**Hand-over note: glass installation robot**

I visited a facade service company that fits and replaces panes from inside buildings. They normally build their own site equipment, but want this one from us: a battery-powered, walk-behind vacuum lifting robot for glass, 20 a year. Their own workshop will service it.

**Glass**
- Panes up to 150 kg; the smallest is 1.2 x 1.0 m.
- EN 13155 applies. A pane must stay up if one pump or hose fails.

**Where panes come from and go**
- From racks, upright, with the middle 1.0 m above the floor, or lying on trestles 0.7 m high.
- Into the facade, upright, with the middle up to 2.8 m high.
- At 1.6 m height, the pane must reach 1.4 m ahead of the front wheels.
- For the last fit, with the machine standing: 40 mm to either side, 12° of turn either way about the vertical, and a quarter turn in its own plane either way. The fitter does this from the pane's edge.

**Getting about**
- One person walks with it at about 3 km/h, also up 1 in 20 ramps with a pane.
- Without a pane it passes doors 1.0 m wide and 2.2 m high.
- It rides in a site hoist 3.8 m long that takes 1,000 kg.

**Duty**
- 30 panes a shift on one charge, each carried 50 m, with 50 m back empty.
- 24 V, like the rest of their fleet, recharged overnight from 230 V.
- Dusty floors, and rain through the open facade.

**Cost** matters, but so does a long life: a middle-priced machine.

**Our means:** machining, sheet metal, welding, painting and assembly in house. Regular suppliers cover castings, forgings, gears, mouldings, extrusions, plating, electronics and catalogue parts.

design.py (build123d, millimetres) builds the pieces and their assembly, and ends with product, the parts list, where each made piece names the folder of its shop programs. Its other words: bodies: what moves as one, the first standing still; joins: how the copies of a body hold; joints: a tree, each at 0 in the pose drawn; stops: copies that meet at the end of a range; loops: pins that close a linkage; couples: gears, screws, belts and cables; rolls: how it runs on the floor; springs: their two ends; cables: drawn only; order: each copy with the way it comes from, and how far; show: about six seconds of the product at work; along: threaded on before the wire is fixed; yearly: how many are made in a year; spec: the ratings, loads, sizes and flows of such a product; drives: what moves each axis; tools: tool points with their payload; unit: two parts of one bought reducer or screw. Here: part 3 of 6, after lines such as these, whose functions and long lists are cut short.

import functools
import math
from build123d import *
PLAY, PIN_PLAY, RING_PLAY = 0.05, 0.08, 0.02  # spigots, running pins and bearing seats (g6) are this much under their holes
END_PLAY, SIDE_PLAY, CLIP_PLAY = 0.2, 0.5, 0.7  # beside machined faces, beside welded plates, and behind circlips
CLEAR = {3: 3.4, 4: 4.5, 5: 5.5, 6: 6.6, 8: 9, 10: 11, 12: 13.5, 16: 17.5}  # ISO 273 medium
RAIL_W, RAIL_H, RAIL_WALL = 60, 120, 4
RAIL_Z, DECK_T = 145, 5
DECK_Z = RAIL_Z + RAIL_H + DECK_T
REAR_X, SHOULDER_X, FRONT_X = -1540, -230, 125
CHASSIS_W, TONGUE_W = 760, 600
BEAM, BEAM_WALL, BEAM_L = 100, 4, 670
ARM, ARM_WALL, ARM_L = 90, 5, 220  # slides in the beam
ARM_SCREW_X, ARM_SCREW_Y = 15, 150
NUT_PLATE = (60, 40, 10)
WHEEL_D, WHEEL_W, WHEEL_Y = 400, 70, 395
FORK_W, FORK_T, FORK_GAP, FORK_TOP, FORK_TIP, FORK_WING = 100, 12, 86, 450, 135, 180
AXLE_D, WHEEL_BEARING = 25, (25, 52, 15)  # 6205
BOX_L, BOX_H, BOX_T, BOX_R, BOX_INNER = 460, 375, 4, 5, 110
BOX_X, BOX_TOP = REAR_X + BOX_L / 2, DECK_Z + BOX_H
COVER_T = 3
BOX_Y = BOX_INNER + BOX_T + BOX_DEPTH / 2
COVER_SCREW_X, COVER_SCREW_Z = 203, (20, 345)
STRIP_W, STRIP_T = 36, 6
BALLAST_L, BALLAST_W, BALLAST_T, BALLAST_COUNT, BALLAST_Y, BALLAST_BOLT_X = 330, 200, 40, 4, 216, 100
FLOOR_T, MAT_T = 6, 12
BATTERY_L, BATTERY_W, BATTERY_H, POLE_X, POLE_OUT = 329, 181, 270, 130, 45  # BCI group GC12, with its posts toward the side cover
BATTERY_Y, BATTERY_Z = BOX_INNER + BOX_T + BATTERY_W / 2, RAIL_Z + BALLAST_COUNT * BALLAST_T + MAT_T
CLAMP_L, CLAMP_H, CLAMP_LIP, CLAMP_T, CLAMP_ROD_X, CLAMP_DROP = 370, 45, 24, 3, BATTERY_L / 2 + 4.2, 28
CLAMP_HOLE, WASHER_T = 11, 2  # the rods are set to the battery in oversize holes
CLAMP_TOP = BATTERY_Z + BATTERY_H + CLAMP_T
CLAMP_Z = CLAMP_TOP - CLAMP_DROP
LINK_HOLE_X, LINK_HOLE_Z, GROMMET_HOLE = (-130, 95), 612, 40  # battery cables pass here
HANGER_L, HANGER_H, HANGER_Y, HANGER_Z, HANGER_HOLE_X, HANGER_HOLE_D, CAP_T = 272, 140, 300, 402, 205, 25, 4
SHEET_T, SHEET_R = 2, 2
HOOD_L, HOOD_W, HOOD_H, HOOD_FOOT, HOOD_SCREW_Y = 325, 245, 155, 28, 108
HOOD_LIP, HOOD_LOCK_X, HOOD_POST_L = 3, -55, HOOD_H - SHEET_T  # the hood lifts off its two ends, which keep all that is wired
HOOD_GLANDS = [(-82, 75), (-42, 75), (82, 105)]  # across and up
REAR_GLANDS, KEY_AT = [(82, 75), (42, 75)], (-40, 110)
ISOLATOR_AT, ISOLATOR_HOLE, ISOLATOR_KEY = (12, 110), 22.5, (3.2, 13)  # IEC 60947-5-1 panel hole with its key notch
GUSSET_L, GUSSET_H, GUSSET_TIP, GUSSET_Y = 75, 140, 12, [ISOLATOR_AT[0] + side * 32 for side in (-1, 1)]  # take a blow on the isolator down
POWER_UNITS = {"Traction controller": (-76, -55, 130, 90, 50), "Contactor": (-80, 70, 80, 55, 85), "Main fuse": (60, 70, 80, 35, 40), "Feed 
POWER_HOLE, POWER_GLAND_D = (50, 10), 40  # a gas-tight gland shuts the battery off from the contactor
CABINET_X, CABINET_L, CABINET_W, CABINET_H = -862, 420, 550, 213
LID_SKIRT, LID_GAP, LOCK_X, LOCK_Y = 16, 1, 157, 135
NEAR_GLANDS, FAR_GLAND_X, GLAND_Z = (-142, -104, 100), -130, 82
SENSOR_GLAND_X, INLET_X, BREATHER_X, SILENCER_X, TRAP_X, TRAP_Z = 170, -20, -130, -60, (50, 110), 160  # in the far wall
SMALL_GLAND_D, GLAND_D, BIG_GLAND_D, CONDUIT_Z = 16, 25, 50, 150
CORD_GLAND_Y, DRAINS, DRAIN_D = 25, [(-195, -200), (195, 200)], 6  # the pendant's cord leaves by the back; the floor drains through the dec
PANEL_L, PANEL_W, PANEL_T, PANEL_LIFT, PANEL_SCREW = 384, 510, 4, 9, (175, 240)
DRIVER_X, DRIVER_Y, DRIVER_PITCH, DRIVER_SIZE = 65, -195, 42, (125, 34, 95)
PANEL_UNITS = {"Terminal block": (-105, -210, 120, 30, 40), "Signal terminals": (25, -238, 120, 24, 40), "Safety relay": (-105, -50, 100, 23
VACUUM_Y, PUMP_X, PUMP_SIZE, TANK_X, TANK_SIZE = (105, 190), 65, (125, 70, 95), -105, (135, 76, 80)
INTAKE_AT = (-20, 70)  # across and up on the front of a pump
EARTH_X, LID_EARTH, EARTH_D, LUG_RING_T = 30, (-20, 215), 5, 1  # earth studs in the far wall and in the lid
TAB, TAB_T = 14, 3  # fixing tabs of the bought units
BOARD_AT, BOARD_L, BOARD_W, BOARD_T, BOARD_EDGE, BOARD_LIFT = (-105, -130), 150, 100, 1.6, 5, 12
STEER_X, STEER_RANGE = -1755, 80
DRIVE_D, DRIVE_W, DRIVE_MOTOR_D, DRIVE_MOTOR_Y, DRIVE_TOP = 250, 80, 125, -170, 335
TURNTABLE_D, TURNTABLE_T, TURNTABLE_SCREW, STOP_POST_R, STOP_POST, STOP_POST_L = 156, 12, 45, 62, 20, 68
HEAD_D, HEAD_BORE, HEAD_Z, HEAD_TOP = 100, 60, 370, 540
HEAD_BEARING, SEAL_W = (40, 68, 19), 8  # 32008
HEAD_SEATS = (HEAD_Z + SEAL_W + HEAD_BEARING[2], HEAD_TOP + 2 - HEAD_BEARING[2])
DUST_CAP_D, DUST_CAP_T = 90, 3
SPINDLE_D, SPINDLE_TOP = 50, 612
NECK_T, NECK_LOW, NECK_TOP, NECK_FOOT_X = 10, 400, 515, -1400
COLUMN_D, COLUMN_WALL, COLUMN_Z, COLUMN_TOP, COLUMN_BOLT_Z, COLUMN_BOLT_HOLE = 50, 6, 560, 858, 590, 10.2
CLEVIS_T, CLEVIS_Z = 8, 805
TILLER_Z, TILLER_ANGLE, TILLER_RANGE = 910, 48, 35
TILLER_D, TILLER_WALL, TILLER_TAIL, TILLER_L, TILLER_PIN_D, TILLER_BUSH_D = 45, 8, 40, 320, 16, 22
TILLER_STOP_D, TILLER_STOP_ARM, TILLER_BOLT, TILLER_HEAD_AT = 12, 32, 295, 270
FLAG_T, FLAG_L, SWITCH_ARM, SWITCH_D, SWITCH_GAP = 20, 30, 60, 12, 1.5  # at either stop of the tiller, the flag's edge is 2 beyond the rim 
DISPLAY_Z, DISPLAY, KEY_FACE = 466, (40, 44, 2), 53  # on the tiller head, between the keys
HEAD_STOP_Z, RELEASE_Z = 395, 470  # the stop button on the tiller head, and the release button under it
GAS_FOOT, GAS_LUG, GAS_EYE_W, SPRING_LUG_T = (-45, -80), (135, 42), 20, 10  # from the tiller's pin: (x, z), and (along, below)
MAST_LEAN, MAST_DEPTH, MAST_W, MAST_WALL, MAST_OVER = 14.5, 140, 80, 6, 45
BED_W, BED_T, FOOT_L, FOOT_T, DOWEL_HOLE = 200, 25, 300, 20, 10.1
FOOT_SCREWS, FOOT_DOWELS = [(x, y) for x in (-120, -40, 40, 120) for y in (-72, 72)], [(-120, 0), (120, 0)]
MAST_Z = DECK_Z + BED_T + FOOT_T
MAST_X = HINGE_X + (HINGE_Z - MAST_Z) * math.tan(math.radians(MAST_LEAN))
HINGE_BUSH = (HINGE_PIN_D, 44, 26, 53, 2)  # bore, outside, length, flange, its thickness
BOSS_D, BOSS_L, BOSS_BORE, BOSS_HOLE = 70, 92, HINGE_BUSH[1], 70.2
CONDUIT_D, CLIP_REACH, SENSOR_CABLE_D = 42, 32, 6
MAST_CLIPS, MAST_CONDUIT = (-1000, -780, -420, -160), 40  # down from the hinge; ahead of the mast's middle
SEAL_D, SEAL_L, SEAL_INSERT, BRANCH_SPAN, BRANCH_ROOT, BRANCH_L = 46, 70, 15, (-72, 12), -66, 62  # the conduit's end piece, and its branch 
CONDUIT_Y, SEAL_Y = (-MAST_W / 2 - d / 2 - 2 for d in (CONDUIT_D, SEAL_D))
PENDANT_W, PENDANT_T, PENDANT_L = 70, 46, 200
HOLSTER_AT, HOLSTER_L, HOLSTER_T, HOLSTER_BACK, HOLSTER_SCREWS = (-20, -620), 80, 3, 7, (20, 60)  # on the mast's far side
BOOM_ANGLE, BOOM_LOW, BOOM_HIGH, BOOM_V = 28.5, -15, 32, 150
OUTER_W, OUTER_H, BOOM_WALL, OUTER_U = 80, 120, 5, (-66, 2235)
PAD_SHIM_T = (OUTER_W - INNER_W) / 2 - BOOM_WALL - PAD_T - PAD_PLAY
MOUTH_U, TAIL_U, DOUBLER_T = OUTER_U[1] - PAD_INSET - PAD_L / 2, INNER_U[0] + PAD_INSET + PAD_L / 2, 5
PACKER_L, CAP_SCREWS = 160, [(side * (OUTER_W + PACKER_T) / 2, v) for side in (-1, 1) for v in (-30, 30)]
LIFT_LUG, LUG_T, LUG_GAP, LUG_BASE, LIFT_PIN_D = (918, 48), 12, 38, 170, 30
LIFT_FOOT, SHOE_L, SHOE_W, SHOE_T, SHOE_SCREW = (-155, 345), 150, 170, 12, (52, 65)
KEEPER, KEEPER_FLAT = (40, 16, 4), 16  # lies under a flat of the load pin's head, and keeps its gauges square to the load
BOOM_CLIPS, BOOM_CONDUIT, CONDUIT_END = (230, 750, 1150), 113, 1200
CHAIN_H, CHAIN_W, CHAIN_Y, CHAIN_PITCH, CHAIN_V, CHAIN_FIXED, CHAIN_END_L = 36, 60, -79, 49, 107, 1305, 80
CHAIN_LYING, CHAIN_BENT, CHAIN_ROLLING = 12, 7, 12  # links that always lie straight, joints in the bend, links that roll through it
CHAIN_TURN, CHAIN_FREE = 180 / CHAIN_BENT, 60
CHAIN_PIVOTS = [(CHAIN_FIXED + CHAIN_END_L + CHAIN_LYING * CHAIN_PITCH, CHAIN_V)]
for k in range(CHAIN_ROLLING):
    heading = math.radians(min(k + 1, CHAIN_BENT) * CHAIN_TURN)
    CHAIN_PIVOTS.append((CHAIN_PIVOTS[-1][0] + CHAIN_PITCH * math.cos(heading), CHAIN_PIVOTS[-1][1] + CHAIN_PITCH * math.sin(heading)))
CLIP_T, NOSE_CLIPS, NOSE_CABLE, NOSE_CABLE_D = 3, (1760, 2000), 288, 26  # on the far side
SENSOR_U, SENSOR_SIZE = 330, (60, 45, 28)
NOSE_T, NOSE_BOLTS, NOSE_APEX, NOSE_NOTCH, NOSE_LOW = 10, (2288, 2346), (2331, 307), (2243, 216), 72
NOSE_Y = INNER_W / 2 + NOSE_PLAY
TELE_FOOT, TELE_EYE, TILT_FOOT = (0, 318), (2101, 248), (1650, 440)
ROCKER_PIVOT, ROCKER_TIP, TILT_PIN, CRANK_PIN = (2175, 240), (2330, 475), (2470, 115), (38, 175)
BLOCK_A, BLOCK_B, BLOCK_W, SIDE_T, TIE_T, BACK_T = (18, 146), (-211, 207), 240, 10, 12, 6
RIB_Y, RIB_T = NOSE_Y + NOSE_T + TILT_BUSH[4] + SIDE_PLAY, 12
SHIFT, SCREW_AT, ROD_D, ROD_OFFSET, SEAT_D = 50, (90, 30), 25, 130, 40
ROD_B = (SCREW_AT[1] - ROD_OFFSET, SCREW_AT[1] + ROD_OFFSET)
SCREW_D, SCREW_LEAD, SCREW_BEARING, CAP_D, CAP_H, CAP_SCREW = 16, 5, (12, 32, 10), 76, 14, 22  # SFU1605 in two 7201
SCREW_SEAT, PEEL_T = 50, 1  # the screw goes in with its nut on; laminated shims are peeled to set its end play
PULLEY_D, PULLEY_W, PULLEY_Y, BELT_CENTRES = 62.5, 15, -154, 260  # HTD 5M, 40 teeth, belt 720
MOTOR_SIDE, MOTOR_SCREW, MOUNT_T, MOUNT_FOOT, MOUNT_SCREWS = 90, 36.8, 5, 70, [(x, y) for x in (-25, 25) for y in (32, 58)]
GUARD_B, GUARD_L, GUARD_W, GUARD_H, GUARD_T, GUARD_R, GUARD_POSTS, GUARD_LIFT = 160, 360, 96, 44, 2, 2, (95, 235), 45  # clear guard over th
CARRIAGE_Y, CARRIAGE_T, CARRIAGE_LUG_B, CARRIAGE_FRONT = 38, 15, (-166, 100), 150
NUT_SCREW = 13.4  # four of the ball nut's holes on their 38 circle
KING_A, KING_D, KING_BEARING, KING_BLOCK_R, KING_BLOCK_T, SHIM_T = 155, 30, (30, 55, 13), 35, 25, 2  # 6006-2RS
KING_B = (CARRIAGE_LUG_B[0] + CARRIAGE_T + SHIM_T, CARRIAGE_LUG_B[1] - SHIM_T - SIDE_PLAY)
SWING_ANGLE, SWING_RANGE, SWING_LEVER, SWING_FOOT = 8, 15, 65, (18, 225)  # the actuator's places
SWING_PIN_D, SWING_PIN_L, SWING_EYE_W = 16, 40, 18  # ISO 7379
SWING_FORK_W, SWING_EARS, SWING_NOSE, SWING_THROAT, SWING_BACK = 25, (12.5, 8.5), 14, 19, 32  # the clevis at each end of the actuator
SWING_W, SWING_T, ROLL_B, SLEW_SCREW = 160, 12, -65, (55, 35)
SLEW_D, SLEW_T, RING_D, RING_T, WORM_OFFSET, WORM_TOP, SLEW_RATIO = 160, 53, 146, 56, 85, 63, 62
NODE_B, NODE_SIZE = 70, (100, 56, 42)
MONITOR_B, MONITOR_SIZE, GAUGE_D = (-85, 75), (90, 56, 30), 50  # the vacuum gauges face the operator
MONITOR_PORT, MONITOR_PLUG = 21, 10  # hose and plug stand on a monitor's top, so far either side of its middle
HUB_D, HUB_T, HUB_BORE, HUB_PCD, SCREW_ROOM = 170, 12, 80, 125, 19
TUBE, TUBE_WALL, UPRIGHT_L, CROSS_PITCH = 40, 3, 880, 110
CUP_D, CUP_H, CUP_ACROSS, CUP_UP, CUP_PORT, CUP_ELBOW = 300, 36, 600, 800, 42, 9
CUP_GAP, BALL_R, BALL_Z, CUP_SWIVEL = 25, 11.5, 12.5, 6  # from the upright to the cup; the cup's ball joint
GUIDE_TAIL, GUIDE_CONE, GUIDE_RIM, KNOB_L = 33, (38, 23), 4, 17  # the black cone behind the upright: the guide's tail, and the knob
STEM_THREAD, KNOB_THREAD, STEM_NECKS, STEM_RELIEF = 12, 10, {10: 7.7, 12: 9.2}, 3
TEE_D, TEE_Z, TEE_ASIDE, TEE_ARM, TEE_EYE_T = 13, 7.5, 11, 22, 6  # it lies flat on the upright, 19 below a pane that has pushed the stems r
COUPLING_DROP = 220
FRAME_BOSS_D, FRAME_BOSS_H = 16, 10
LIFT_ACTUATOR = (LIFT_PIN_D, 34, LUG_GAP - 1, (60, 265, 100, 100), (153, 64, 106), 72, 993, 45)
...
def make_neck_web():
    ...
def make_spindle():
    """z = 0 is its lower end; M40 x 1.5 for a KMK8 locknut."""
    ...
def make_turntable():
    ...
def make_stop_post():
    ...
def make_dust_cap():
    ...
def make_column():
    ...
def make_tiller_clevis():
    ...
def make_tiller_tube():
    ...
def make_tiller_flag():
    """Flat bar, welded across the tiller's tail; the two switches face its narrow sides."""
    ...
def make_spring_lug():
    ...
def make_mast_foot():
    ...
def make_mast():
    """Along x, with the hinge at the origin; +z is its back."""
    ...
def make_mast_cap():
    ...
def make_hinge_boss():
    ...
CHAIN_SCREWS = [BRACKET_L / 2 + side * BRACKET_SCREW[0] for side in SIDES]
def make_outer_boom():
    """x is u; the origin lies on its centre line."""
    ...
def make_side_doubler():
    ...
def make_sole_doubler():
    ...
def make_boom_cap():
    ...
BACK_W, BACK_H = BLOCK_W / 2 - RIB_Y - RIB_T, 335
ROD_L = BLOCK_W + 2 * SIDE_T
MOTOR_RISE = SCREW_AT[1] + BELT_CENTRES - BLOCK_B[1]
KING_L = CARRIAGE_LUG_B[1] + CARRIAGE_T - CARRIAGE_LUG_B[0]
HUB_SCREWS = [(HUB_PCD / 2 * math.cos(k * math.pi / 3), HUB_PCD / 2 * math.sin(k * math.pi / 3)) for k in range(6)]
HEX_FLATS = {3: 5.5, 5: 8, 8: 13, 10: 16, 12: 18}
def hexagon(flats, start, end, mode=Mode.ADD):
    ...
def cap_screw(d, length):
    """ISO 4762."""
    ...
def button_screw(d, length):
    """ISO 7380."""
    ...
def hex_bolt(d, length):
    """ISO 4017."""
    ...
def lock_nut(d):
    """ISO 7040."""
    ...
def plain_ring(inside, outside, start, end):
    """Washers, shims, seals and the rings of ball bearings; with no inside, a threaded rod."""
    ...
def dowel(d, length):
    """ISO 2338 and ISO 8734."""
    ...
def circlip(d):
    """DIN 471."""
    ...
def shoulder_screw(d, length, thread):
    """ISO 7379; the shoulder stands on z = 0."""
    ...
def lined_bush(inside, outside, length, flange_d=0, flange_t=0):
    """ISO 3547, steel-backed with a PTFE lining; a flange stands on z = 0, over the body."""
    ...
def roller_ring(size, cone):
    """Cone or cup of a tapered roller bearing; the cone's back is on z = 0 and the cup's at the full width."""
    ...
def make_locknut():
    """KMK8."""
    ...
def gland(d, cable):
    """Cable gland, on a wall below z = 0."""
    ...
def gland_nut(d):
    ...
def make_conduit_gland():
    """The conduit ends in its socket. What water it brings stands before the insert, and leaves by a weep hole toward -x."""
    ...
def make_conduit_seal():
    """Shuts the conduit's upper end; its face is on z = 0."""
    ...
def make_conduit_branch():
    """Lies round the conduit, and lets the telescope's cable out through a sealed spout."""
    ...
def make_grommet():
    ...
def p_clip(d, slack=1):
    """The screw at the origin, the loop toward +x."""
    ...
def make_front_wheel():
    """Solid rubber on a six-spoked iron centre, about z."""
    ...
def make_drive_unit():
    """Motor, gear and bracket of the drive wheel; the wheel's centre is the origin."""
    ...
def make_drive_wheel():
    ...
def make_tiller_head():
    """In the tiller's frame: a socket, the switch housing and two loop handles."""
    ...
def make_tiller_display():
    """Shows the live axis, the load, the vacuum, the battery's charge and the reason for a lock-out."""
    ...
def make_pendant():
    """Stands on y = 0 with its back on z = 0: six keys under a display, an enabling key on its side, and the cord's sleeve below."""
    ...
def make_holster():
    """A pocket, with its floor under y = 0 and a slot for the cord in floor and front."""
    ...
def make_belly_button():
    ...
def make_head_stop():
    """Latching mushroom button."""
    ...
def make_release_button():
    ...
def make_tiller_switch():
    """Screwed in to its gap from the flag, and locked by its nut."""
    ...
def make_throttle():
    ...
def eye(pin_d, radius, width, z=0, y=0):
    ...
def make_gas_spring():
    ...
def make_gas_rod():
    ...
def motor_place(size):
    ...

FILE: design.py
def make_swing_actuator():
    with BuildPart() as case:
        block(22, SWING_EYE_W, 0, 26)
        eye(SWING_PIN_D, 15, SWING_EYE_W)
        block(38, 84, 24, 59, 17, Pos(0, -23))
        rod(36, 59, 168)
        rod(42, 59, 154, Pos(0, -43))
        bore(20.1, 54, 168)
    return case.part


def make_swing_rod():
    with BuildPart() as ram:
        rod(20, 85, SWING_L - 26)
        rod(13, SWING_L - 26, SWING_L - 10)
        eye(SWING_PIN_D, 15, SWING_EYE_W, SWING_L, SHIM_T)
    return ram.part


def make_shift_motor():
    """90 mm gear motor; its face is on z = 0 and its shaft points up."""
    with BuildPart() as motor:
        block(MOTOR_SIDE, MOTOR_SIDE, -58, 0, 8)
        rod(36, 0, 4)
        rod(70, -175, -58)
        fillet(motor.edges().sort_by(Axis.Z)[0], 6)
        bore(12.05, -30, 4)
        bore(20.1, -30, -20)
        for x, y in square(MOTOR_SCREW):
            bore(6, -14, 0, Pos(x, y))
    return motor.part


PULLEY_Z = -PULLEY_Y - ROD_L / 2  # from the wrist's side


def make_shift_motor_shaft():
    end = MOUNT_T + PULLEY_Z + PULLEY_W + 2
    with BuildPart() as shaft:
        rod(12, -25, end)
        rod(20, -29.95, -20.05)
        block(2, 12, MOUNT_T + 12, end, 0, Pos(6, 0), Mode.SUBTRACT)
    return shaft.part


def make_ball_screw():
    """About its middle; the long journal has a flat for the pulley."""
    half, end = ROD_L / 2, ROD_L / 2 + PULLEY_Z + PULLEY_W + 2
    with BuildPart() as screw:
        rod(SCREW_D, PEEL_T - half, half - PEEL_T)
        rod(SCREW_BEARING[0], -half - SCREW_BEARING[2] - 1, end)
        block(2, 12, half + 12, end, 0, Pos(6, 0), Mode.SUBTRACT)
    return screw.part


def make_ball_nut():
    with BuildPart() as nut:
        rod(48, 0, 10)
        rod(28, -40, 0)
        holes([(0, 0)], SCREW_D + 0.05)
        holes(square(NUT_SCREW), CLEAR[5])
    return nut.part


PULLEY_SET_Z = -5.5


def make_pulley():
    """The belt runs from z = 0 up; the hub with its set screw lies below."""
    with BuildPart() as pulley:
        rod(PULLEY_D, 0, PULLEY_W + 0.5)
        rod(PULLEY_D + 6, -1.5, -0.5)
        rod(PULLEY_D, -0.5, 0)
        rod(PULLEY_D + 6, PULLEY_W + 0.5, PULLEY_W + 1.5)
        rod(28, -9.5, -1.5)
        holes([(0, 0)], 12)
        bore(5, 0, 14, at(0, 0, PULLEY_SET_Z, FORE))
    return pulley.part


def make_belt():
    with BuildPart() as belt:
        extrude(around((0, 0, PULLEY_D / 2 + 2), (0, BELT_CENTRES, PULLEY_D / 2 + 2)), PULLEY_W)
        extrude(around((0, 0, PULLEY_D / 2), (0, BELT_CENTRES, PULLEY_D / 2)), PULLEY_W, mode=Mode.SUBTRACT)
    return belt.part


WORM_D, WORM_PLACE, ROLL_SCREWS = 24, at(-WORM_OFFSET, WORM_TOP, SLEW_T / 2, FAR), square(29, 18)


def make_slew_housing():
    with BuildPart() as housing:
        extrude(contour((-SLEW_D / 2, 7 - SLEW_D / 2, 45), (SLEW_D / 2, 7 - SLEW_D / 2, 45), (SLEW_D / 2, SLEW_D / 2, 75), (-40, SLEW_D / 2, 20), (-48, WORM_TOP), (-SLEW_D / 2, WORM_TOP)), 18)
        rod(SLEW_D, 18, SLEW_T)
        rod(SLEW_T - 1, -WORM_TOP - 62, -8, WORM_PLACE)
        block(72, SLEW_T - 1, -14, 0, 6, WORM_PLACE)
        block(74, SLEW_T + 2, 0, 30, 0, WORM_PLACE, Mode.SUBTRACT)
        bore(RING_D - 5.9, 18, SLEW_T)
        bore(RING_D + 0.1, 20, 40)
        holes([(0, 0)], 60)
        bore(WORM_D + 0.1, -WORM_TOP - 50, -10, WORM_PLACE)
        bore(20, -10, 0, WORM_PLACE)
        for x, y in square(*SLEW_SCREW):
            bore(10, 0, 16, Pos(x, y))
        for x, y in ROLL_SCREWS:
            bore(4, -10, 0, WORM_PLACE * Pos(x, y))
    return housing.part


def make_slew_ring():
    """Worm wheel and output flange: an 80 spigot and six M10 on a 125 circle."""
    with BuildPart() as ring:
        rod(RING_D - 6, 18.05, RING_T)
        rod(RING_D, 20.05, 39.95)
        rod(HUB_BORE - PLAY, RING_T, RING_T + 5)
        holes([(0, 0)], 60)
        for x, y in HUB_SCREWS:
            bore(10, RING_T - 16, RING_T, Pos(x, y))
    return ring.part


def make_slew_worm():
    with BuildPart() as worm:
        rod(WORM_D, -WORM_TOP - 49.95, -10.05)
        block(8.05, 8.05, -26, -10, 0, UP, Mode.SUBTRACT)
    return worm.part


def make_roll_motor():
    with BuildPart() as motor:
        block(72, SLEW_T - 1, 0, 8, 6)
        rod(19.95, -4, 0)
        rod(SLEW_T - 1, 8, 105)
        rod(SLEW_T - 5, 105, 145)
        fillet(motor.edges().sort_by(Axis.Z)[-1], 6)
        bore(12.05, -4, 30)
        bore(20.1, 20, 30)
        holes(ROLL_SCREWS, CLEAR[4])
    return motor.part


def make_roll_motor_shaft():
    with BuildPart() as shaft:
        rod(12, -10, 25)
        rod(20, 20.05, 29.95)
        block(8, 8, -25, -10)
    return shaft.part


def make_cup_ball():
    """The cup's swivel: it is screwed on the stem, and its hexagon stops on the guide."""
    with BuildPart() as ball:
        hexagon(27, 0, 2.5)
        rod(16, 0, BALL_Z)
        with Locations((0, 0, BALL_Z)):
            Sphere(BALL_R)
        bore(STEM_THREAD, 0, 18)
    return ball.part


def make_cup_plate():
    """Aluminium back of a suction cup: the ball's socket, and an elbow whose bore opens into the cup."""
    elbow = at(0, 0, CUP_ELBOW, NEAR)
    with BuildPart() as plate:
        revolve(half_section((0, 4.5), (22, 4.5, 2), (24, 9, 3), (58, 15), (58, 24), (22, 24), (18, 27), (0, 27)), Axis.Z)
        rod(16, CUP_ELBOW - 6.5, 16, Pos(0, -CUP_PORT))
        rod(11, CUP_PORT, CUP_PORT + 18, elbow)
        with Locations((0, 0, BALL_Z)):
            Sphere(BALL_R + PLAY, mode=Mode.SUBTRACT)
        bore(19, 0, BALL_Z - 5)
        bore(5, CUP_ELBOW - 3, 24, Pos(0, -CUP_PORT))
        bore(4.5, CUP_PORT, CUP_PORT + 18, elbow)
    return plate.part


def make_cup_rubber():
    r = CUP_D / 2
    with BuildPart() as rubber:
        revolve(half_section((58, 15), (r - 14, 20, 25), (r, CUP_H - 3), (r, CUP_H), (r - 1, CUP_H), (r - 22, 29, 10), (50, 28), (50, 24), (58, 24)), Axis.Z)
    return rubber.part


def make_cup_knob():
    """Bears on z = 0."""
    r = GUIDE_CONE[1] / 2 - 0.5
    with BuildPart() as knob:
        revolve(half_section((0, 0), (r, 0), (r - 2, KNOB_L, 3), (0, KNOB_L)), Axis.Z)
        with Locations((0, 0, 4)), PolarLocations(r + 1.5, 6):
            Cylinder(3, KNOB_L, align=ON_FLOOR, mode=Mode.SUBTRACT)
        bore(KNOB_THREAD, 0, KNOB_L - 2)
    return knob.part


def make_lid_screw():
    with BuildPart() as screw:
        rod(26, 0, 8)
        fillet(screw.edges().sort_by(Axis.Z)[-1], 3)
        block(3, 20, 5, 8, 0, UP, Mode.SUBTRACT)
        rod(6, -14, 0)
    return screw.part


def make_hose_tee():
    """Its fixing eye lies on z = 0; the run is along y, and the branch points to +x."""
    run, branch = at(TEE_ASIDE, 0, TEE_Z, NEAR), at(TEE_ASIDE, 0, TEE_Z, FORE)
    with BuildPart() as tee:
        extrude(around((0, 0, 5), (TEE_ASIDE, -7), (TEE_ASIDE, 7)), TEE_EYE_T)
        rod(TEE_D, -TEE_ARM, TEE_ARM, run)
        rod(TEE_D - 1, 0, TEE_ARM, branch)
        bore(6, -TEE_ARM, TEE_ARM, run)
        bore(6, 0, TEE_ARM, branch)
        holes([(0, 0)], CLEAR[4])
    return tee.part


def make_frame_knob():
    with BuildPart() as knob:
        revolve(half_section((0, -8), (3, -8), (3, 0), (9, 0), (8, 10), (14, 16, 2), (14, 28, 5), (0, 28)), Axis.Z)
    return knob.part


def make_tube_plug():
    with BuildPart() as plug:
        block(TUBE, TUBE, 0, 3, 2 * TUBE_WALL)
        block(TUBE - 2 * TUBE_WALL, TUBE - 2 * TUBE_WALL, -12, 0, TUBE_WALL)
        block(TUBE - 10, TUBE - 10, -12, 0, 2, UP, Mode.SUBTRACT)
    return plug.part


def chain_link(x=0, rear=True, front=True):
    """From a pivot at x to the next: the rear half lies inside and has the studs, the front half outside with their holes."""
    half, h, w = CHAIN_PITCH / 2, CHAIN_H, CHAIN_W / 2
    for turn in (UP, DOWN):
        place = Pos(x, 0, 0) * turn
        if rear:
            rod(h, w - 5, w - 2.6, place)
            rod(12, w - 5, w, place)
            block(half, h, w - 5, w - 2.6, 0, place * Pos(half / 2, 0))
        if front:
            rod(h, w - 2.4, w, place * Pos(CHAIN_PITCH, 0))
            block(half, h, w - 2.4, w, 0, place * Pos(1.5 * half, 0))
            bore(12.2, w - 2.4, w, place * Pos(CHAIN_PITCH, 0))
    block(10, h, -w, w, 0, Pos(x + half, 0))
    block(10, h - 6, 5 - w, w - 5, 0, Pos(x + half, 0), Mode.SUBTRACT)


def chain_end(start, end, floor):
    """The end piece: two sides, and a floor, still without its two tapped holes."""
    w, middle = CHAIN_W / 2, (start + end) / 2
    block(end - start, CHAIN_H, -w, w, 0, Pos(middle, 0))
    block(end - start, CHAIN_H, 5 - w, w - 5, 0, Pos(middle, -5 * floor), Mode.SUBTRACT)


def make_chain_link():
    with BuildPart() as link:
        chain_link()
    return link.part


def make_chain_run():
    """The fixed end piece and the links that never leave the boom's side."""
    with BuildPart() as run:
        chain_link(CHAIN_END_L - CHAIN_PITCH, rear=False)
        chain_end(0, CHAIN_END_L - CHAIN_PITCH / 2, -1)
        for k in range(CHAIN_LYING):
            chain_link(CHAIN_END_L + k * CHAIN_PITCH)
            rod(12.4, CHAIN_W / 2 - 3, CHAIN_W / 2 - 1, Pos(CHAIN_END_L + k * CHAIN_PITCH, 0))
        for u in CHAIN_SCREWS:
            bore(5, 0, 5, at(u, -CHAIN_H / 2, 0, FAR))
    return run.part


def make_chain_end():
    """The moving end piece; x runs back from its pivot."""
    with BuildPart() as end:
        chain_link(front=False)
        chain_end(CHAIN_PITCH / 2, CHAIN_END_L, 1)
        for u in CHAIN_SCREWS:
            bore(5, 0, 5, at(CHAIN_END_L - u, CHAIN_H / 2, 0, NEAR))
    return end.part


CHAIN_LINKS = [BOOM * at(u, CHAIN_Y, v, NEAR) * Rot(0, 0, min(k + 1, CHAIN_BENT) * CHAIN_TURN) for k, (u, v) in enumerate(CHAIN_PIVOTS)]

def make_battery():
    with BuildPart() as battery:
        block(BATTERY_L, BATTERY_W, 0, BATTERY_H, 8)
        fillet(battery.edges().group_by(Axis.Z)[-1], 4)
        for side in SIDES:
            rod(20, BATTERY_H, BATTERY_H + 22, Pos(side * POLE_X, -POLE_OUT))
        with Locations((0, 0, BATTERY_H)), GridLocations(32, 110, 6, 2):
            Cylinder(11, 6, align=ON_FLOOR)
    return battery.part


def make_terminal_boot():
    """Covers a post and its clamp, whose bolt faces the side cover."""
    with BuildPart() as boot:
        rod(32, 0, 26)
        fillet(boot.edges().sort_by(Axis.Z)[-1], 5)
        bore(19.4, 0, 22)  # stretched 3% over the post
    return boot.part


def tabs(length, width):
    block(length + 2 * TAB, min(width, 30), 0, TAB_T, 3)
    holes(tab_holes(0, 0, length), CLEAR[4])


@functools.cache
def cased_unit(length, width, height, plugs=2):
    """A drive, relay or sensor in its case, with two fixing tabs and a row of plugs on top."""
    with BuildPart() as unit:
        block(length, width, 0, height - 8, 3)
        tabs(length, width)
        with Locations((0, 0, height - 8)), GridLocations(length / plugs, 1, plugs, 1):
            Box(0.7 * length / plugs, min(0.6 * width, 22), 8, align=ON_FLOOR)
    return unit.part


INTAKE = at(PUMP_SIZE[0] / 2, *INTAKE_AT, FORE)


def make_vacuum_pump():
    length, width, height = PUMP_SIZE
    with BuildPart() as pump:
        tabs(length, width)
        block(length - 20, 30, TAB_T, 15)
        rod(width - 8, -length / 2, 15, at(0, 0, width / 2 + 2, FORE))
        block(48, width, TAB_T, height - 10, 8, Pos(length / 2 - 24, 0))
        rod(10, height - 10, height, Pos(length / 2 - 24, 0))  # exhaust
        rod(10, 0, 10, INTAKE)
    return pump.part


def bulkhead(ports):
    """The neck of a fitting that stands on a wall, with push-in ports for 6 mm hose at its inner end."""
    rod(GLAND_D, -10, 0)
    for x in ports:
        rod(10, -18, -10, Pos(x, 0))


def make_water_trap():
    """Filter and bowl; the bowl hangs toward +y, with its drain cock."""
    bowl = at(0, 0, 18, FAR)
    with BuildPart() as trap:
        block(34, 30, 0, 36, 4)
        rod(28, 15, 65, bowl)
        fillet(trap.edges().sort_by(Axis.Y)[-1], 8)
        rod(8, 65, 77, bowl)
        block(18, 4, 70, 77, 1, bowl)
        bulkhead((-6, 6))
    return trap.part


def wall_cap(height, ports=()):
    """A silencer or a breather."""
    with BuildPart() as cap:
        hexagon(30, 0, 5)
        rod(28, 5, height)
        fillet(cap.edges().sort_by(Axis.Z)[-1], 3)
        bulkhead(ports)
    return cap.part


def make_key_switch():
    with BuildPart() as switch:
        rod(31, 0, 5)
        rod(19, 5, 10)
        block(3, 24, 10, 34, 1)  # key
        rod(GLAND_D, -12, 0)
        rod(22, -36, -12)
    return switch.part


def make_vacuum_tank():
    length, width, height = TANK_SIZE
    with BuildPart() as tank:
        rod(width, -length / 2, length / 2, at(0, 0, height - width / 2, FORE))
        fillet(tank.edges().filter_by(GeomType.CIRCLE), 14)
        tabs(length, width)
        block(length - 40, 30, TAB_T, 10)
        block(90, 36, height - 6, height + 4)
    return tank.part


def make_valve_block():
    """Check valve, vacuum switches and bistable grip and release valve of one circuit."""
    with BuildPart() as valve:
        block(90, 36, 0, 26, 2)
        block(28, 30, 26, 62, 3, Pos(-26, 0))
        rod(24, 26, 55, Pos(8, 0))
        rod(10, -55, 55, at(0, 0, 13, FORE))
    return valve.part


def make_vacuum_monitor():
    """Gauge, lamp and sounder of one circuit. It is armed only while its valve grips; a battery, which it tests at each grip, takes over if the supply fails."""
    length, width, height = MONITOR_SIZE
    dial, side = Pos((GAUGE_D + 6 - length) / 2, 0), length / 2 - 16
    with BuildPart() as monitor:
        block(length, width, 0, height - 8, 5)
        tabs(length, width)
        rod(GAUGE_D, 0, height, dial)
        bore(GAUGE_D - 5, height - 3, height, dial)
        block(18, 1.5, height - 3, height - 2, 0, dial * Rot(0, 0, 45) * Pos(7, 0))  # pointer
        rod(14, 0, height - 1, Pos(side, 13))  # lamp
        rod(6, 0, height - 5, Pos(side - 15, 21))  # battery lamp
        rod(8, 0, height - 5, Pos(side - 15, -21))  # test button
        rod(10, 0, MONITOR_PLUG, at(length / 2, MONITOR_PORT, 12, FORE))  # plug
        for k in (-1, 0, 1):  # sounder
            block(2, 14, height - 11, height, 0, Pos(side + 5 * k, -12), Mode.SUBTRACT)
    return monitor.part


def make_load_pin():
    """A lift pin with strain gauges inside, and their amplifier on its head."""
    with BuildPart() as pin:
        add(make_lift_pin())
        rod(28, 4, 30)
        rod(12, 30, 42)
        block(KEEPER[0], KEEPER[1], 0, KEEPER[2], 0, Pos(0, KEEPER_FLAT + KEEPER[1] / 2), Mode.SUBTRACT)
    return pin.part


def make_isolator():
    """Mushroom-head emergency disconnect; the wall lies just below z = 0."""
    with BuildPart() as switch:
        rod(22, -SHEET_T - 4, 22)
        block(4, ISOLATOR_KEY[0] - 0.2, -SHEET_T, 0, 0, Pos(2.3 - ISOLATOR_KEY[1], 0))
        rod(32, 0, 8)
        rod(44, 22, 38)
        fillet(switch.edges().sort_by(Axis.Z)[-1], 10)
    return switch.part


def make_isolator_body():
    with BuildPart() as body:
        block(48, 56, -70, 0, 5)
        bore(22, -8, 0)
    return body.part


def make_mains_inlet():
    with BuildPart() as inlet:
        rod(36, 0, 4)
        rod(30, 4, 14)
        rod(GLAND_D, -16, 0)
        bore(23, -4, 14)
        with PolarLocations(6, 3):
            Cylinder(1.5, 16, align=(Align.CENTER,) * 3)
    return inlet.part


@functools.cache
def hex_spacer(d, length, stud, depth):
    with BuildPart() as spacer:
        hexagon(HEX_FLATS[d], 0, length)
        rod(d, -stud, 0)
        bore(d, length - depth, length)
    return spacer.part


def make_ring_lug():
    with BuildPart() as lug:
        extrude(around((0, 0, 5), (14, 0, 2.5)), LUG_RING_T)
        rod(5, 9, 18, at(0, 0, 2.5, FORE))
        holes([(0, 0)], 5.3)
    return lug.part


def on_pin(frame, point, pin, y=0):
    """The head on the near side."""
    return frame * at(point[0], y - pin[1] / 2, point[1], NEAR)


def on_clip(frame, point, pin, y=0):
    return frame * at(point[0], y + pin[1] / 2 + CLIP_PLAY, point[1], FAR)


def copies(shape, places, frame=UP):
    return [frame * place * shape for place in places]


RAIL_MID, BEAM_Z, LEG_Y = RAIL_Z + RAIL_H / 2, DECK_Z + BEAM / 2, WHEEL_Y - FORK_GAP / 2
WHEELS = both(0, WHEEL_Y, WHEEL_D / 2)
WHEEL_SEATS = [wheel * Pos(0, 0, z) for wheel in WHEELS for z in (-WHEEL_W / 2, WHEEL_W / 2 - WHEEL_BEARING[2])]
BALLAST_BOLTS = [(BOX_X + x, y) for x, y in square(BALLAST_BOLT_X, BALLAST_Y)]
CLAMP_Y = BOX_INNER + BOX_T + BATTERY_W
CLAMP_RODS = [(BOX_X + side * CLAMP_ROD_X, CLAMP_Z) for side in SIDES]
GLANDS = [*[HOOD * at(HOOD_L / 2 + SHEET_T, y, z, FORE) for y, z in HOOD_GLANDS], *[HOOD * at(-HOOD_L / 2 - SHEET_T, y, z, AFT) for y, z in REAR_GLANDS],
          *[CABINET * at(x, -CABINET_W / 2, GLAND_Z, NEAR) for x in NEAR_GLANDS], CABINET * at(FAR_GLAND_X, CABINET_W / 2, GLAND_Z, FAR)]
SENSOR_GLANDS = [CABINET * at(SENSOR_GLAND_X, CABINET_W / 2, GLAND_Z, FAR), *[CABINET * at(-CABINET_L / 2, y, CONDUIT_Z, AFT) for y in (-CONDUIT_Y, CORD_GLAND_Y)]]
INLET, KEY_SWITCH, POWER_GLAND = CABINET * at(INLET_X, CABINET_W / 2, GLAND_Z, FAR), HOOD * at(-HOOD_L / 2 - SHEET_T, *KEY_AT, AFT), HOOD * Pos(*POWER_HOLE)
BREATHER, SILENCER, *TRAPS = [CABINET * at(x, CABINET_W / 2, TRAP_Z, FAR) for x in (BREATHER_X, SILENCER_X, *TRAP_X)]
BATTERIES = [at(BOX_X, side * BATTERY_Y, BATTERY_Z, Rot(0, 0, 90 + 90 * side)) for side in SIDES]
TILLER_SWITCHES = both(STEER_X + TILLER_SWITCH[0], COLUMN_D / 2 + CLEVIS_T, TILLER_Z + TILLER_SWITCH[1])
BIG_GLAND, ISOLATOR = CABINET * at(-CABINET_L / 2, CONDUIT_Y, CONDUIT_Z, AFT), HOOD * at(HOOD_L / 2 + SHEET_T, *ISOLATOR_AT, FORE)
BEHIND_WALL = at(0, 0, -SHEET_T, DOWN)
HEAD_RINGS = [at(STEER_X, 0, HEAD_SEATS[0] - HEAD_BEARING[2]), at(STEER_X, 0, HEAD_SEATS[1] + HEAD_BEARING[2], DOWN)]
KING_RINGS = [SWING * at(0, 0, KING_B[0]), SWING * at(0, 0, KING_B[1], DOWN)]
CLIPS = [*[MAST * at(MAST_CONDUIT - CLIP_REACH, -MAST_W / 2, z, NEAR) for z in MAST_CLIPS], *[BOOM * at(u, -OUTER_W / 2, BOOM_CONDUIT + CLIP_REACH, NEAR) * Rot(0, 0, -90) for u in BOOM_CLIPS],
         *[MAST * at(MAST_CONDUIT - CLIP_REACH, MAST_W / 2, z, FAR) for z in MAST_CLIPS[1::2]], *[BOOM * at(u, NOSE_Y + NOSE_T, NOSE_CABLE + CLIP_REACH, FAR) * Rot(0, 0, 90) for u in NOSE_CLIPS]]
BRANCH, END_SEAL = MAST * Pos(MAST_CONDUIT, SEAL_Y, MAST_CLIPS[-1]), BOOM * at(CONDUIT_END, SEAL_Y, BOOM_CONDUIT, FORE)
HOLSTER = MAST * at(HOLSTER_AT[0], MAST_W / 2, HOLSTER_AT[1], FAR) * Rot(0, 0, 180)
PENDANT = HOLSTER * Pos(0, 0, HOLSTER_BACK + SIDE_PLAY)
PADS = [BOOM * Pos(0, 0, BOOM_V) * place * Pos(0, 0, -PAD_SHIM_T) for place in (*MOUTH_PADS, *TAIL_PADS)]
EARTHS = [CABINET * at(EARTH_X, CABINET_W / 2, GLAND_Z, NEAR) * Rot(0, 0, 90), CABINET * at(*LID_EARTH, CABINET_H + SHEET_T, DOWN)]
CLAMP_ENDS = [both(x, y, z)[side] * turn for y, turn in ((CLAMP_Y + CLAMP_T, UP), (BOX_INNER, DOWN)) for side in (0, 1) for x, z in CLAMP_RODS]
SENSOR = BOOM * at(SENSOR_U, OUTER_W / 2, BOOM_V, FAR)
NODE = WRIST * at(BLOCK_A[0], RIB_Y + RIB_T + BACK_W / 2, NODE_B, AFT)
MONITORS = [WRIST * at(BLOCK_A[0], -RIB_Y - RIB_T - BACK_W / 2, b, AFT) for b in MONITOR_B]
MOTORS = [LIFT * motor_place(LIFT_ACTUATOR), TELE * motor_place(TELE_ACTUATOR), TILT * motor_place(TILT_ACTUATOR)]
FLANGES = [WRIST * place for b in ROD_B for place in both(SCREW_AT[0], ROD_L / 2, b)]
CAPS = [WRIST * place for place in both(SCREW_AT[0], ROD_L / 2, SCREW_AT[1])]
MOUNT = WRIST * Pos(SCREW_AT[0], -ROD_L / 2, BLOCK_B[1])
SHIFT_MOTOR, BALL_NUT = MOUNT * at(0, MOUNT_T, MOTOR_RISE, NEAR), WRIST * at(SCREW_AT[0], -CARRIAGE_Y - CARRIAGE_T, SCREW_AT[1], NEAR)
PULLEYS = [WRIST * at(SCREW_AT[0], PULLEY_Y, SCREW_AT[1] + b, NEAR) for b in (0, BELT_CENTRES)]
SWING_PINS = [WRIST * at(KING_A + SWING_FOOT[0], SWING_FOOT[1], CARRIAGE_LUG_B[0], DOWN), SWING * at(SWING_LEVER, 0, KING_B[0] - CARRIAGE_T, DOWN)]
SWING_FORKS = [pin * Rot(0, 0, turn) * NEAR * Pos(0, 0, -SWING_FORK_W / 2) for pin, turn in zip(SWING_PINS, (-90, 90))]
KING_ENDS = [WRIST * at(KING_A, 0, CARRIAGE_LUG_B[0], DOWN), WRIST * at(KING_A, 0, CARRIAGE_LUG_B[0] + KING_L)]
KING_BUSHES = [WRIST * at(KING_A, 0, CARRIAGE_LUG_B[0] + CARRIAGE_T), WRIST * at(KING_A, 0, CARRIAGE_LUG_B[1], DOWN)]
LOAD_PIN = at(LIFT_FOOT[0], LIFT_PIN[1] / 2, LIFT_FOOT[1], FAR)
TEES = [FRAME * at(side * CUP_ACROSS / 2, CROSS_PITCH / 2, TUBE, Rot(0, 0, 90 + side * 90)) for side in SIDES]
KNOBS = [FRAME * at(side * CUP_ACROSS / 2, -COUPLING_DROP, -FRAME_BOSS_H, DOWN) for side in SIDES]
POSTS = [WRIST * at(SCREW_AT[0], -ROD_L / 2, b, NEAR) for b in GUARD_POSTS]
NOSE_PINS = (TELE_EYE, ROCKER_PIVOT, TILT_FOOT)


if __name__ == "__main__":
    assembly = Compound(children=[
        # Chassis
        *copies(make_side_rail(), [at((REAR_X + SHOULDER_X) / 2, s * (CHASSIS_W - RAIL_W) / 2, RAIL_MID, Rot(0, 0, 90 + 90 * s)) for s in SIDES]),  # Side rail
        *copies(make_end_member(), [at(REAR_X + RAIL_W / 2, 0, RAIL_MID, Rot(0, 0, -90)), at(SHOULDER_X - RAIL_W / 2, 0, RAIL_MID, Rot(0, 0, 90))]),  # End member
        at(REAR_X + BOX_L - RAIL_W / 2, 0, RAIL_MID, Rot(0, 0, 90)) * make_cross_member(),  # Cross member-1
        *copies(make_tongue_rail(), [at((SHOULDER_X + FRONT_X) / 2, s * (TONGUE_W - RAIL_W) / 2, RAIL_MID, Rot(90 + 90 * s, 0, 0)) for s in SIDES]),  # Tongue rail
        at(FRONT_X - RAIL_W / 2, 0, RAIL_MID, Rot(0, 0, 90)) * make_tongue_end(),  # Tongue end-1
        at(LIFT_FOOT[0], 0, RAIL_MID, Rot(0, 0, 90)) * make_shoe_member(),  # Shoe member-1
        Pos(0, 0, DECK_Z - DECK_T) * make_deck(),  # Deck-1
        Pos(0, 0, DECK_Z - DECK_T) * make_front_deck(),  # Front deck-1
        Pos(BOX_X, 0, RAIL_Z - FLOOR_T) * make_well_floor(),  # Well floor-1
        Pos(BOX_X, 0, DECK_Z) * make_mast_bed(),  # Mast bed-1
        at(0, 0, BEAM_Z, Rot(0, 0, 90)) * make_front_beam(),  # Front beam-1
        Pos(LIFT_FOOT[0], 0, DECK_Z) * make_lift_shoe(),  # Lift shoe-1
        *copies(make_shoe_lug(), pair(LUG_GAP / 2, LUG_T, *LIFT_FOOT)),  # Shoe lug
        LOAD_PIN * Pos(0, KEEPER_FLAT + END_PLAY + KEEPER[1] / 2) * make_keeper(),  # Keeper-1
        *copies(hex_bolt(12, 35), [Pos(LIFT_FOOT[0] + x, y, DECK_Z + SHOE_T) for x, y in square(*SHOE_SCREW)]),  # Shoe bolt
        *copies(lock_nut(12), [at(LIFT_FOOT[0] + x, y, DECK_Z - DECK_T, DOWN) for x, y in square(*SHOE_SCREW)]),  # Shoe nut
        # Front wheels
        *copies(make_fork_arm(), [at(0, s * (LEG_Y - FORK_T), DECK_Z + BEAM - BEAM_WALL - ARM / 2, Rot(0, 0, -90 * s)) for s in SIDES]),  # Fork arm
        *copies(make_inner_leg(), pair(LEG_Y - FORK_T, FORK_T)),  # Inner leg
        *copies(make_outer_leg(), pair(LEG_Y + FORK_GAP, FORK_T)),  # Outer leg
        *copies(make_fork_crown(), [Pos(0, s * WHEEL_Y, FORK_TOP - FORK_T) for s in SIDES]),  # Fork crown
        *copies(make_nut_plate(), [Pos(0, s * ARM_SCREW_Y, DECK_Z + BEAM - BEAM_WALL - ARM_WALL - NUT_PLATE[2]) for s in SIDES]),  # Nut plate
        *copies(cap_screw(10, 20), [Pos(x, y, DECK_Z + BEAM) for y, x in square(ARM_SCREW_Y, ARM_SCREW_X)]),  # Arm screw
        *copies(make_front_wheel(), WHEELS),  # Front wheel
        *copies(plain_ring(25, 33.6, 0, 15), WHEEL_SEATS),  # Wheel bearing inner
        *copies(plain_ring(33.7, 52, 0, 15), WHEEL_SEATS),  # Wheel bearing outer
        *copies(make_hub_spacer(), [wheel * Pos(0, 0, WHEEL_BEARING[2] - WHEEL_W / 2) for wheel in WHEELS]),  # Hub spacer
        *copies(make_wheel_spacer(), [wheel * turn * Pos(0, 0, FORK_GAP / 2 - WHEEL_SPACER) for wheel in WHEELS for turn in (DOWN, UP)]),  # Wheel spacer
        *copies(make_axle_pin(), [wheel * Pos(0, 0, AXLE_PIN[1] / 2) for wheel in WHEELS]),  # Axle pin
        *copies(circlip(25), [*[wheel * at(0, 0, -AXLE_PIN[1] / 2 - CLIP_PLAY, DOWN) for wheel in WHEELS], on_clip(WRIST, (0, 0), WRIST_PIN)]),  # Circlip 25
        # Battery boxes
        at(BOX_X, -BOX_Y, BOX_TOP, DOWN) * make_right_box(),  # Right box-1
        at(BOX_X, BOX_Y, BOX_TOP, DOWN) * make_left_box(),  # Left box-1
        *copies(make_box_wall(), pair(BOX_INNER, BOX_T, BOX_X, DECK_Z)),  # Box wall
        *copies(make_cover_strip(), [at(BOX_X + k * COVER_SCREW_X, s * (CHASSIS_W / 2 - COVER_T - STRIP_T / 2), DECK_Z, Rot(0, 0, 90 - 90 * k) * NEAR) * Pos(0, 0, -STRIP_T / 2) for s in SIDES for k in SIDES]),  # Cover strip
        *copies(make_side_cover(), pair(CHASSIS_W / 2 - COVER_T, COVER_T, BOX_X, DECK_Z)),  # Side cover
        *copies(button_screw(6, 10), [both(BOX_X + k * COVER_SCREW_X, CHASSIS_W / 2, DECK_Z + z)[n] for n in (0, 1) for k in SIDES for z in COVER_SCREW_Z]),  # Cover screw
        *copies(make_weight_hanger(), [at(REAR_X, s * HANGER_Y, HANGER_Z, Rot(0, 0, 180)) for s in SIDES]),  # Weight hanger
        *copies(make_hanger_cap(), [at(REAR_X - HANGER_L - CAP_T, s * HANGER_Y, HANGER_Z, ACROSS) for s in SIDES]),  # Hanger cap
        *copies(make_ballast_plate(), [Pos(BOX_X, s * BALLAST_Y, RAIL_Z + k * BALLAST_T) for s in SIDES for k in range(BALLAST_COUNT)]),  # Ballast plate
        *copies(hex_bolt(12, 190), [Pos(x, y, BATTERY_Z - MAT_T) for x, y in BALLAST_BOLTS]),  # Ballast bolt
        *copies(lock_nut(12), [at(x, y, RAIL_Z - FLOOR_T, DOWN) for x, y in BALLAST_BOLTS]),  # Ballast nut
        *copies(make_battery_mat(), [Pos(BOX_X, s * BALLAST_Y, BATTERY_Z - MAT_T) for s in SIDES]),  # Battery mat
        *copies(make_battery(), BATTERIES),  # Battery
        *copies(make_terminal_boot(), [battery * Pos(s * POLE_X, -POLE_OUT, BATTERY_H) for battery in BATTERIES for s in SIDES]),  # Terminal boot
        *copies(make_battery_clamp(), [at(BOX_X, s * (CLAMP_Y + CLAMP_T), CLAMP_TOP, DOWN * Rot(0, 0, 90 - 90 * s)) for s in SIDES]),  # Battery clamp
        *copies(plain_ring(0, 8, -215, 0), [place * Pos(0, 0, 13.5) for place in CLAMP_ENDS[:4]]),  # Clamp rod
        *copies(plain_ring(8.4, 24, 0, WASHER_T), CLAMP_ENDS),  # Clamp washer
        *copies(lock_nut(8), [place * Pos(0, 0, WASHER_T) for place in CLAMP_ENDS]),  # Clamp nut
        *copies(make_grommet(), [both(BOX_X + x, BOX_INNER, LINK_HOLE_Z)[n] for n in (0, 1) for x in LINK_HOLE_X]),  # Grommet
        POWER_GLAND * gland(POWER_GLAND_D, 30),  # Battery gland-1
        POWER_GLAND * at(0, 0, -BOX_T, DOWN) * gland_nut(POWER_GLAND_D),  # Battery gland nut-1
        # Power box
        HOOD * at(0, 0, HOOD_H, DOWN) * make_hood(),  # Hood-1
        HOOD * Pos(HOOD_L / 2, 0, 0) * make_hood_front(),  # Hood front-1
        *copies(make_hood_gusset(), [at(HOOD_L / 2, y + SHEET_T / 2, 0, NEAR) for y in GUSSET_Y], HOOD),  # Hood gusset
        HOOD * at(-HOOD_L / 2, 0, 0, Rot(0, 0, 180)) * make_hood_back(),  # Hood back-1
        HOOD * Pos(HOOD_LOCK_X, 0, 0) * make_hood_post(),  # Hood post-1
        *copies(button_screw(4, 6), [Pos(x, y, SHEET_T) for x, y in HOOD_SCREWS], HOOD),  # Hood screw
        HOOD * Pos(*POWER_UNITS["Traction controller"][:2]) * cased_unit(*POWER_UNITS["Traction controller"][2:], 4),  # Traction controller-1
        HOOD * Pos(*POWER_UNITS["Contactor"][:2]) * cased_unit(*POWER_UNITS["Contactor"][2:]),  # Contactor-1
        HOOD * Pos(*POWER_UNITS["Main fuse"][:2]) * cased_unit(*POWER_UNITS["Main fuse"][2:], 3),  # Main fuse-1
        HOOD * Pos(*POWER_UNITS["Feed fuse"][:2]) * cased_unit(*POWER_UNITS["Feed fuse"][2:], 3),  # Feed fuse-1
        *copies(cap_screw(4, 8), [Pos(x, y, TAB_T) for unit in POWER_UNITS.values() for x, y in tab_holes(*unit)], HOOD),  # Power screw
        ISOLATOR * make_isolator(),  # Stop button-1
        ISOLATOR * Pos(0, 0, -SHEET_T) * make_isolator_body(),  # Isolator-1
        *copies(gland(GLAND_D, 18), GLANDS),  # Gland
        *copies(gland_nut(GLAND_D), [place * BEHIND_WALL for place in (*GLANDS, INLET, KEY_SWITCH, BREATHER, SILENCER, *TRAPS)]),  # Gland nut
        *copies(gland(SMALL_GLAND_D, SENSOR_CABLE_D + 0.5), SENSOR_GLANDS),  # Sensor gland
        *copies(gland_nut(SMALL_GLAND_D), [place * BEHIND_WALL for place in SENSOR_GLANDS]),  # Sensor gland nut
        INLET * make_mains_inlet(),  # Mains inlet-1
        KEY_SWITCH * make_key_switch(),  # Key switch-1
        # Cabinet
        CABINET * make_cabinet_body(),  # Cabinet body-1
        CABINET * at(CABINET_L / 2 - SHEET_T, 0, 0, ACROSS) * make_cabinet_front(),  # Cabinet front-1
        CABINET * at(-CABINET_L / 2, 0, 0, ACROSS) * make_cabinet_back(),  # Cabinet back-1
        CABINET * at(0, 0, CABINET_H + SHEET_T, DOWN) * make_cabinet_lid(),  # Cabinet lid-1
        *copies(make_lid_screw(), [*[CABINET * Pos(LOCK_X, s * LOCK_Y, CABINET_H + SHEET_T) for s in SIDES], HOOD * Pos(HOOD_LOCK_X, 0, HOOD_H)]),  # Lid screw
        *copies(plain_ring(0, EARTH_D, 0, 12), EARTHS),  # Earth stud
        *copies(make_ring_lug(), [place * Pos(0, 0, SHEET_T) for place in EARTHS]),  # Earth lug
        *copies(lock_nut(EARTH_D), [place * Pos(0, 0, SHEET_T + LUG_RING_T) for place in EARTHS]),  # Earth nut
        BIG_GLAND * make_conduit_gland(),  # Conduit gland-1
        BIG_GLAND * BEHIND_WALL * gland_nut(BIG_GLAND_D),  # Conduit nut-1
        *copies(make_panel_spacer(), [Pos(x, y, SHEET_T) for x, y in square(*PANEL_SCREW)], CABINET),  # Panel spacer
        PANEL * Pos(0, 0, -PANEL_T) * make_mounting_panel(),  # Mounting panel-1
        *copies(cap_screw(5, 20), [Pos(x, y) for x, y in square(*PANEL_SCREW)], PANEL),  # Panel screw
        *copies(make_lid_post(), [Pos(LOCK_X, s * LOCK_Y) for s in SIDES], PANEL),  # Lid post
        *copies(button_screw(6, 16), [*[PANEL * at(LOCK_X, s * LOCK_Y, -PANEL_T, DOWN) for s in SIDES], HOOD * at(HOOD_LOCK_X, 0, -BOX_T, DOWN)]),  # Post screw
        *copies(cased_unit(*DRIVER_SIZE, 4), [Pos(*unit[:2]) for unit in DRIVERS], PANEL),  # Servo drive
        PANEL * Pos(*PANEL_UNITS["Terminal block"][:2]) * cased_unit(*PANEL_UNITS["Terminal block"][2:], 10),  # Terminal block-1
        PANEL * Pos(*PANEL_UNITS["Signal terminals"][:2]) * cased_unit(*PANEL_UNITS["Signal terminals"][2:], 16),  # Signal terminals-1
        PANEL * Pos(*PANEL_UNITS["Safety relay"][:2]) * cased_unit(*PANEL_UNITS["Safety relay"][2:], 4),  # Safety relay-1
        PANEL * Pos(*PANEL_UNITS["Charger"][:2]) * cased_unit(*PANEL_UNITS["Charger"][2:]),  # Charger-1
        *copies(make_vacuum_pump(), [Pos(*unit[:2]) for unit in PUMPS], PANEL),  # Vacuum pump
        *copies(make_water_trap(), TRAPS),  # Water trap
        SILENCER * wall_cap(30, (-6, 6)),  # Silencer-1
        BREATHER * wall_cap(14),  # Breather-1
        *copies(make_vacuum_tank(), [Pos(*unit[:2]) for unit in TANKS], PANEL),  # Vacuum tank
        *copies(make_valve_block(), [Pos(*unit[:2], TANK_SIZE[2] + 4) for unit in TANKS], PANEL),  # Valve block
        *copies(cap_screw(4, 8), [Pos(x, y, TAB_T) for x, y in PANEL_TAPS], PANEL),  # Unit screw
        *copies(hex_spacer(3, BOARD_LIFT, 6, 8), [Pos(*BOARD_AT) * Pos(x, y) for x, y in BOARD_HOLES], PANEL),  # Board spacer
        PANEL * Pos(*BOARD_AT, BOARD_LIFT) * make_controller_board(),  # Controller board-1
        *copies(cap_screw(3, 8), [Pos(*BOARD_AT) * Pos(x, y, BOARD_LIFT + BOARD_T) for x, y in BOARD_HOLES], PANEL),  # Board screw
        # Steering
        Pos(STEER_X, 0, HEAD_Z) * make_steering_head(),  # Steering head-1
        *copies(make_neck_plate(), pair(HEAD_D / 2, NECK_T)),  # Neck plate
        Pos(STEER_X, 0, NECK_TOP - 2 * NECK_T) * make_neck_web(),  # Neck web-1
        *copies(roller_ring(HEAD_BEARING, True), HEAD_RINGS),  # Head bearing cone
        *copies(roller_ring(HEAD_BEARING, False), HEAD_RINGS),  # Head bearing cup
        Pos(STEER_X, 0, HEAD_Z) * plain_ring(SPINDLE_D, HEAD_BEARING[1], 0, SEAL_W - 1),  # Lip seal-1
        Pos(STEER_X, 0, DRIVE_TOP) * make_spindle(),  # Spindle-1
        Pos(STEER_X, 0, DRIVE_TOP) * make_turntable(),  # Turntable-1
        Pos(STEER_X - STOP_POST_R, 0, DRIVE_TOP + TURNTABLE_T) * make_stop_post(),  # Stop post-1
        HEAD_RINGS[1] * DOWN * make_dust_cap(),  # Dust cap-1
        HEAD_RINGS[1] * DOWN * Pos(0, 0, DUST_CAP_T) * make_locknut(),  # Locknut-1
        Pos(STEER_X, 0, DRIVE_D / 2) * make_drive_unit(),  # Drive unit-1
        at(STEER_X, 0, DRIVE_D / 2, NEAR) * make_drive_wheel(),  # Drive wheel-1
        *copies(hex_bolt(10, 30), [Pos(STEER_X + x, y, DRIVE_TOP + TURNTABLE_T) for x, y in square(TURNTABLE_SCREW)]),  # Drive bolt
        Pos(STEER_X, 0, COLUMN_Z) * make_column(),  # Column-1
        at(STEER_X, -COLUMN_D / 2, COLUMN_BOLT_Z, NEAR) * cap_screw(10, 65),  # Column bolt-1

        at(STEER_X, COLUMN_D / 2, COLUMN_BOLT_Z, FAR) * lock_nut(10),  # Column nut-1
        *copies(make_tiller_clevis(), pair(COLUMN_D / 2, CLEVIS_T, STEER_X, TILLER_Z)),  # Tiller clevis
        *copies(dowel(TILLER_STOP_D, 65), [at(STEER_X + x, 32.5, TILLER_Z + z, NEAR) for x, z in TILLER_STOPS]),  # Tiller stop
        *copies(make_tiller_switch(), TILLER_SWITCHES),  # Tiller switch
        TILLER * make_tiller_tube(),  # Tiller tube-1
        TILLER * Pos(0, 0, -TILLER_TAIL - FLAG_L) * make_tiller_flag(),  # Tiller flag-1
        TILLER * at(0, COLUMN_D / 2 - SIDE_PLAY, 0, NEAR) * make_tiller_bush(),  # Tiller bush-1
        on_pin(TILLER, (0, 0), TILLER_PIN) * make_tiller_pin(),  # Tiller pin-1
        on_clip(TILLER, (0, 0), TILLER_PIN) * circlip(16),  # Circlip 16-1
        TILLER * at(0, -TILLER_D / 2, GAS_LUG[0], NEAR) * make_spring_lug(),  # Spring lug-1
        GAS * make_gas_spring(),  # Gas spring-1
        GAS * make_gas_rod(),  # Gas rod-1
        *copies(shoulder_screw(10, GAS_EYE_W, 8), [at(GAS_ENDS[0][0], GAS_Y, GAS_ENDS[0][1], NEAR), at(GAS_ENDS[1][0], -TILLER_D / 2 - SPRING_LUG_T, GAS_ENDS[1][1], NEAR)]),  # Spring screw
        TILLER * make_tiller_head(),  # Tiller head-1
        TILLER * at(KEY_FACE - DISPLAY[2], 0, DISPLAY_Z, FORE) * make_tiller_display(),  # Tiller display-1
        TILLER * Pos(12, 0, 530) * make_belly_button(),  # Belly button-1
        TILLER * at(44, 0, HEAD_STOP_Z, FORE) * make_head_stop(),  # Emergency stop-1
        TILLER * at(-30, 0, RELEASE_Z, AFT) * make_release_button(),  # Release button-1
        *copies(make_throttle(), both(34, 57, 505), TILLER),  # Throttle
        TILLER * at(0, -28, TILLER_BOLT, NEAR) * cap_screw(8, 70),  # Head bolt-1
        TILLER * at(0, 28, TILLER_BOLT, FAR) * lock_nut(8),  # Head nut-1
        # Mast
        Pos(MAST_X, 0, DECK_Z + BED_T) * make_mast_foot(),  # Mast foot-1
        *copies(dowel(10, 40), [Pos(MAST_X + x, y, DECK_Z) for x, y in FOOT_DOWELS]),  # Foot dowel
        *copies(cap_screw(16, 40), [Pos(MAST_X + x, y, MAST_Z) for x, y in FOOT_SCREWS]),  # Foot screw
        MAST * AFT * make_mast(),  # Mast-1
        MAST * Pos(0, 0, MAST_OVER) * make_mast_cap(),  # Mast cap-1
        MAST * at(0, BOSS_L / 2, 0, NEAR) * make_hinge_boss(),  # Hinge boss-1
        *copies(lined_bush(*HINGE_BUSH), both(0, BOSS_L / 2, 0), MAST),  # Hinge bush
        *copies(p_clip(CONDUIT_D), CLIPS[:3] + CLIPS[4:6]),  # Conduit clip
        *copies(p_clip(SEAL_D, 0), [CLIPS[3], CLIPS[6]]),  # Seal clip
        BRANCH * make_conduit_branch(),  # Conduit branch-1
        END_SEAL * make_conduit_seal(),  # Conduit seal-1
        *copies(p_clip(SENSOR_CABLE_D), CLIPS[7:9]),  # Cable clip
        *copies(p_clip(NOSE_CABLE_D), CLIPS[9:]),  # Nose clip
        *copies(button_screw(5, 8), [place * Pos(0, 0, CLIP_T) for place in CLIPS]),  # Clip screw
        HOLSTER * make_holster(),  # Holster-1
        *copies(button_screw(5, 8), [Pos(0, y, HOLSTER_T) for y in HOLSTER_SCREWS], HOLSTER),  # Holster screw
        PENDANT * make_pendant(),  # Pendant-1
        PENDANT * at(0, PENDANT_L, PENDANT_T / 2, FAR) * make_head_stop(),  # Pendant stop-1
        # Outer boom and lift
        BOOM * Pos(0, 0, BOOM_V) * make_outer_boom(),  # Outer boom-1
        *copies(make_side_doubler(), pair(OUTER_W / 2, DOUBLER_T, MOUTH_U, BOOM_V), BOOM),  # Side doubler
        BOOM * at(MOUTH_U, 0, BOOM_V - OUTER_H / 2, DOWN) * make_sole_doubler(),  # Sole doubler-1
        BOOM * at(OUTER_U[0] - CAP_T, 0, BOOM_V, ACROSS) * make_boom_cap(),  # Boom cap-1
        *copies(button_screw(5, 12), [at(OUTER_U[0] - CAP_T, y, BOOM_V + v, AFT) for y, v in CAP_SCREWS], BOOM),  # Boom cap screw
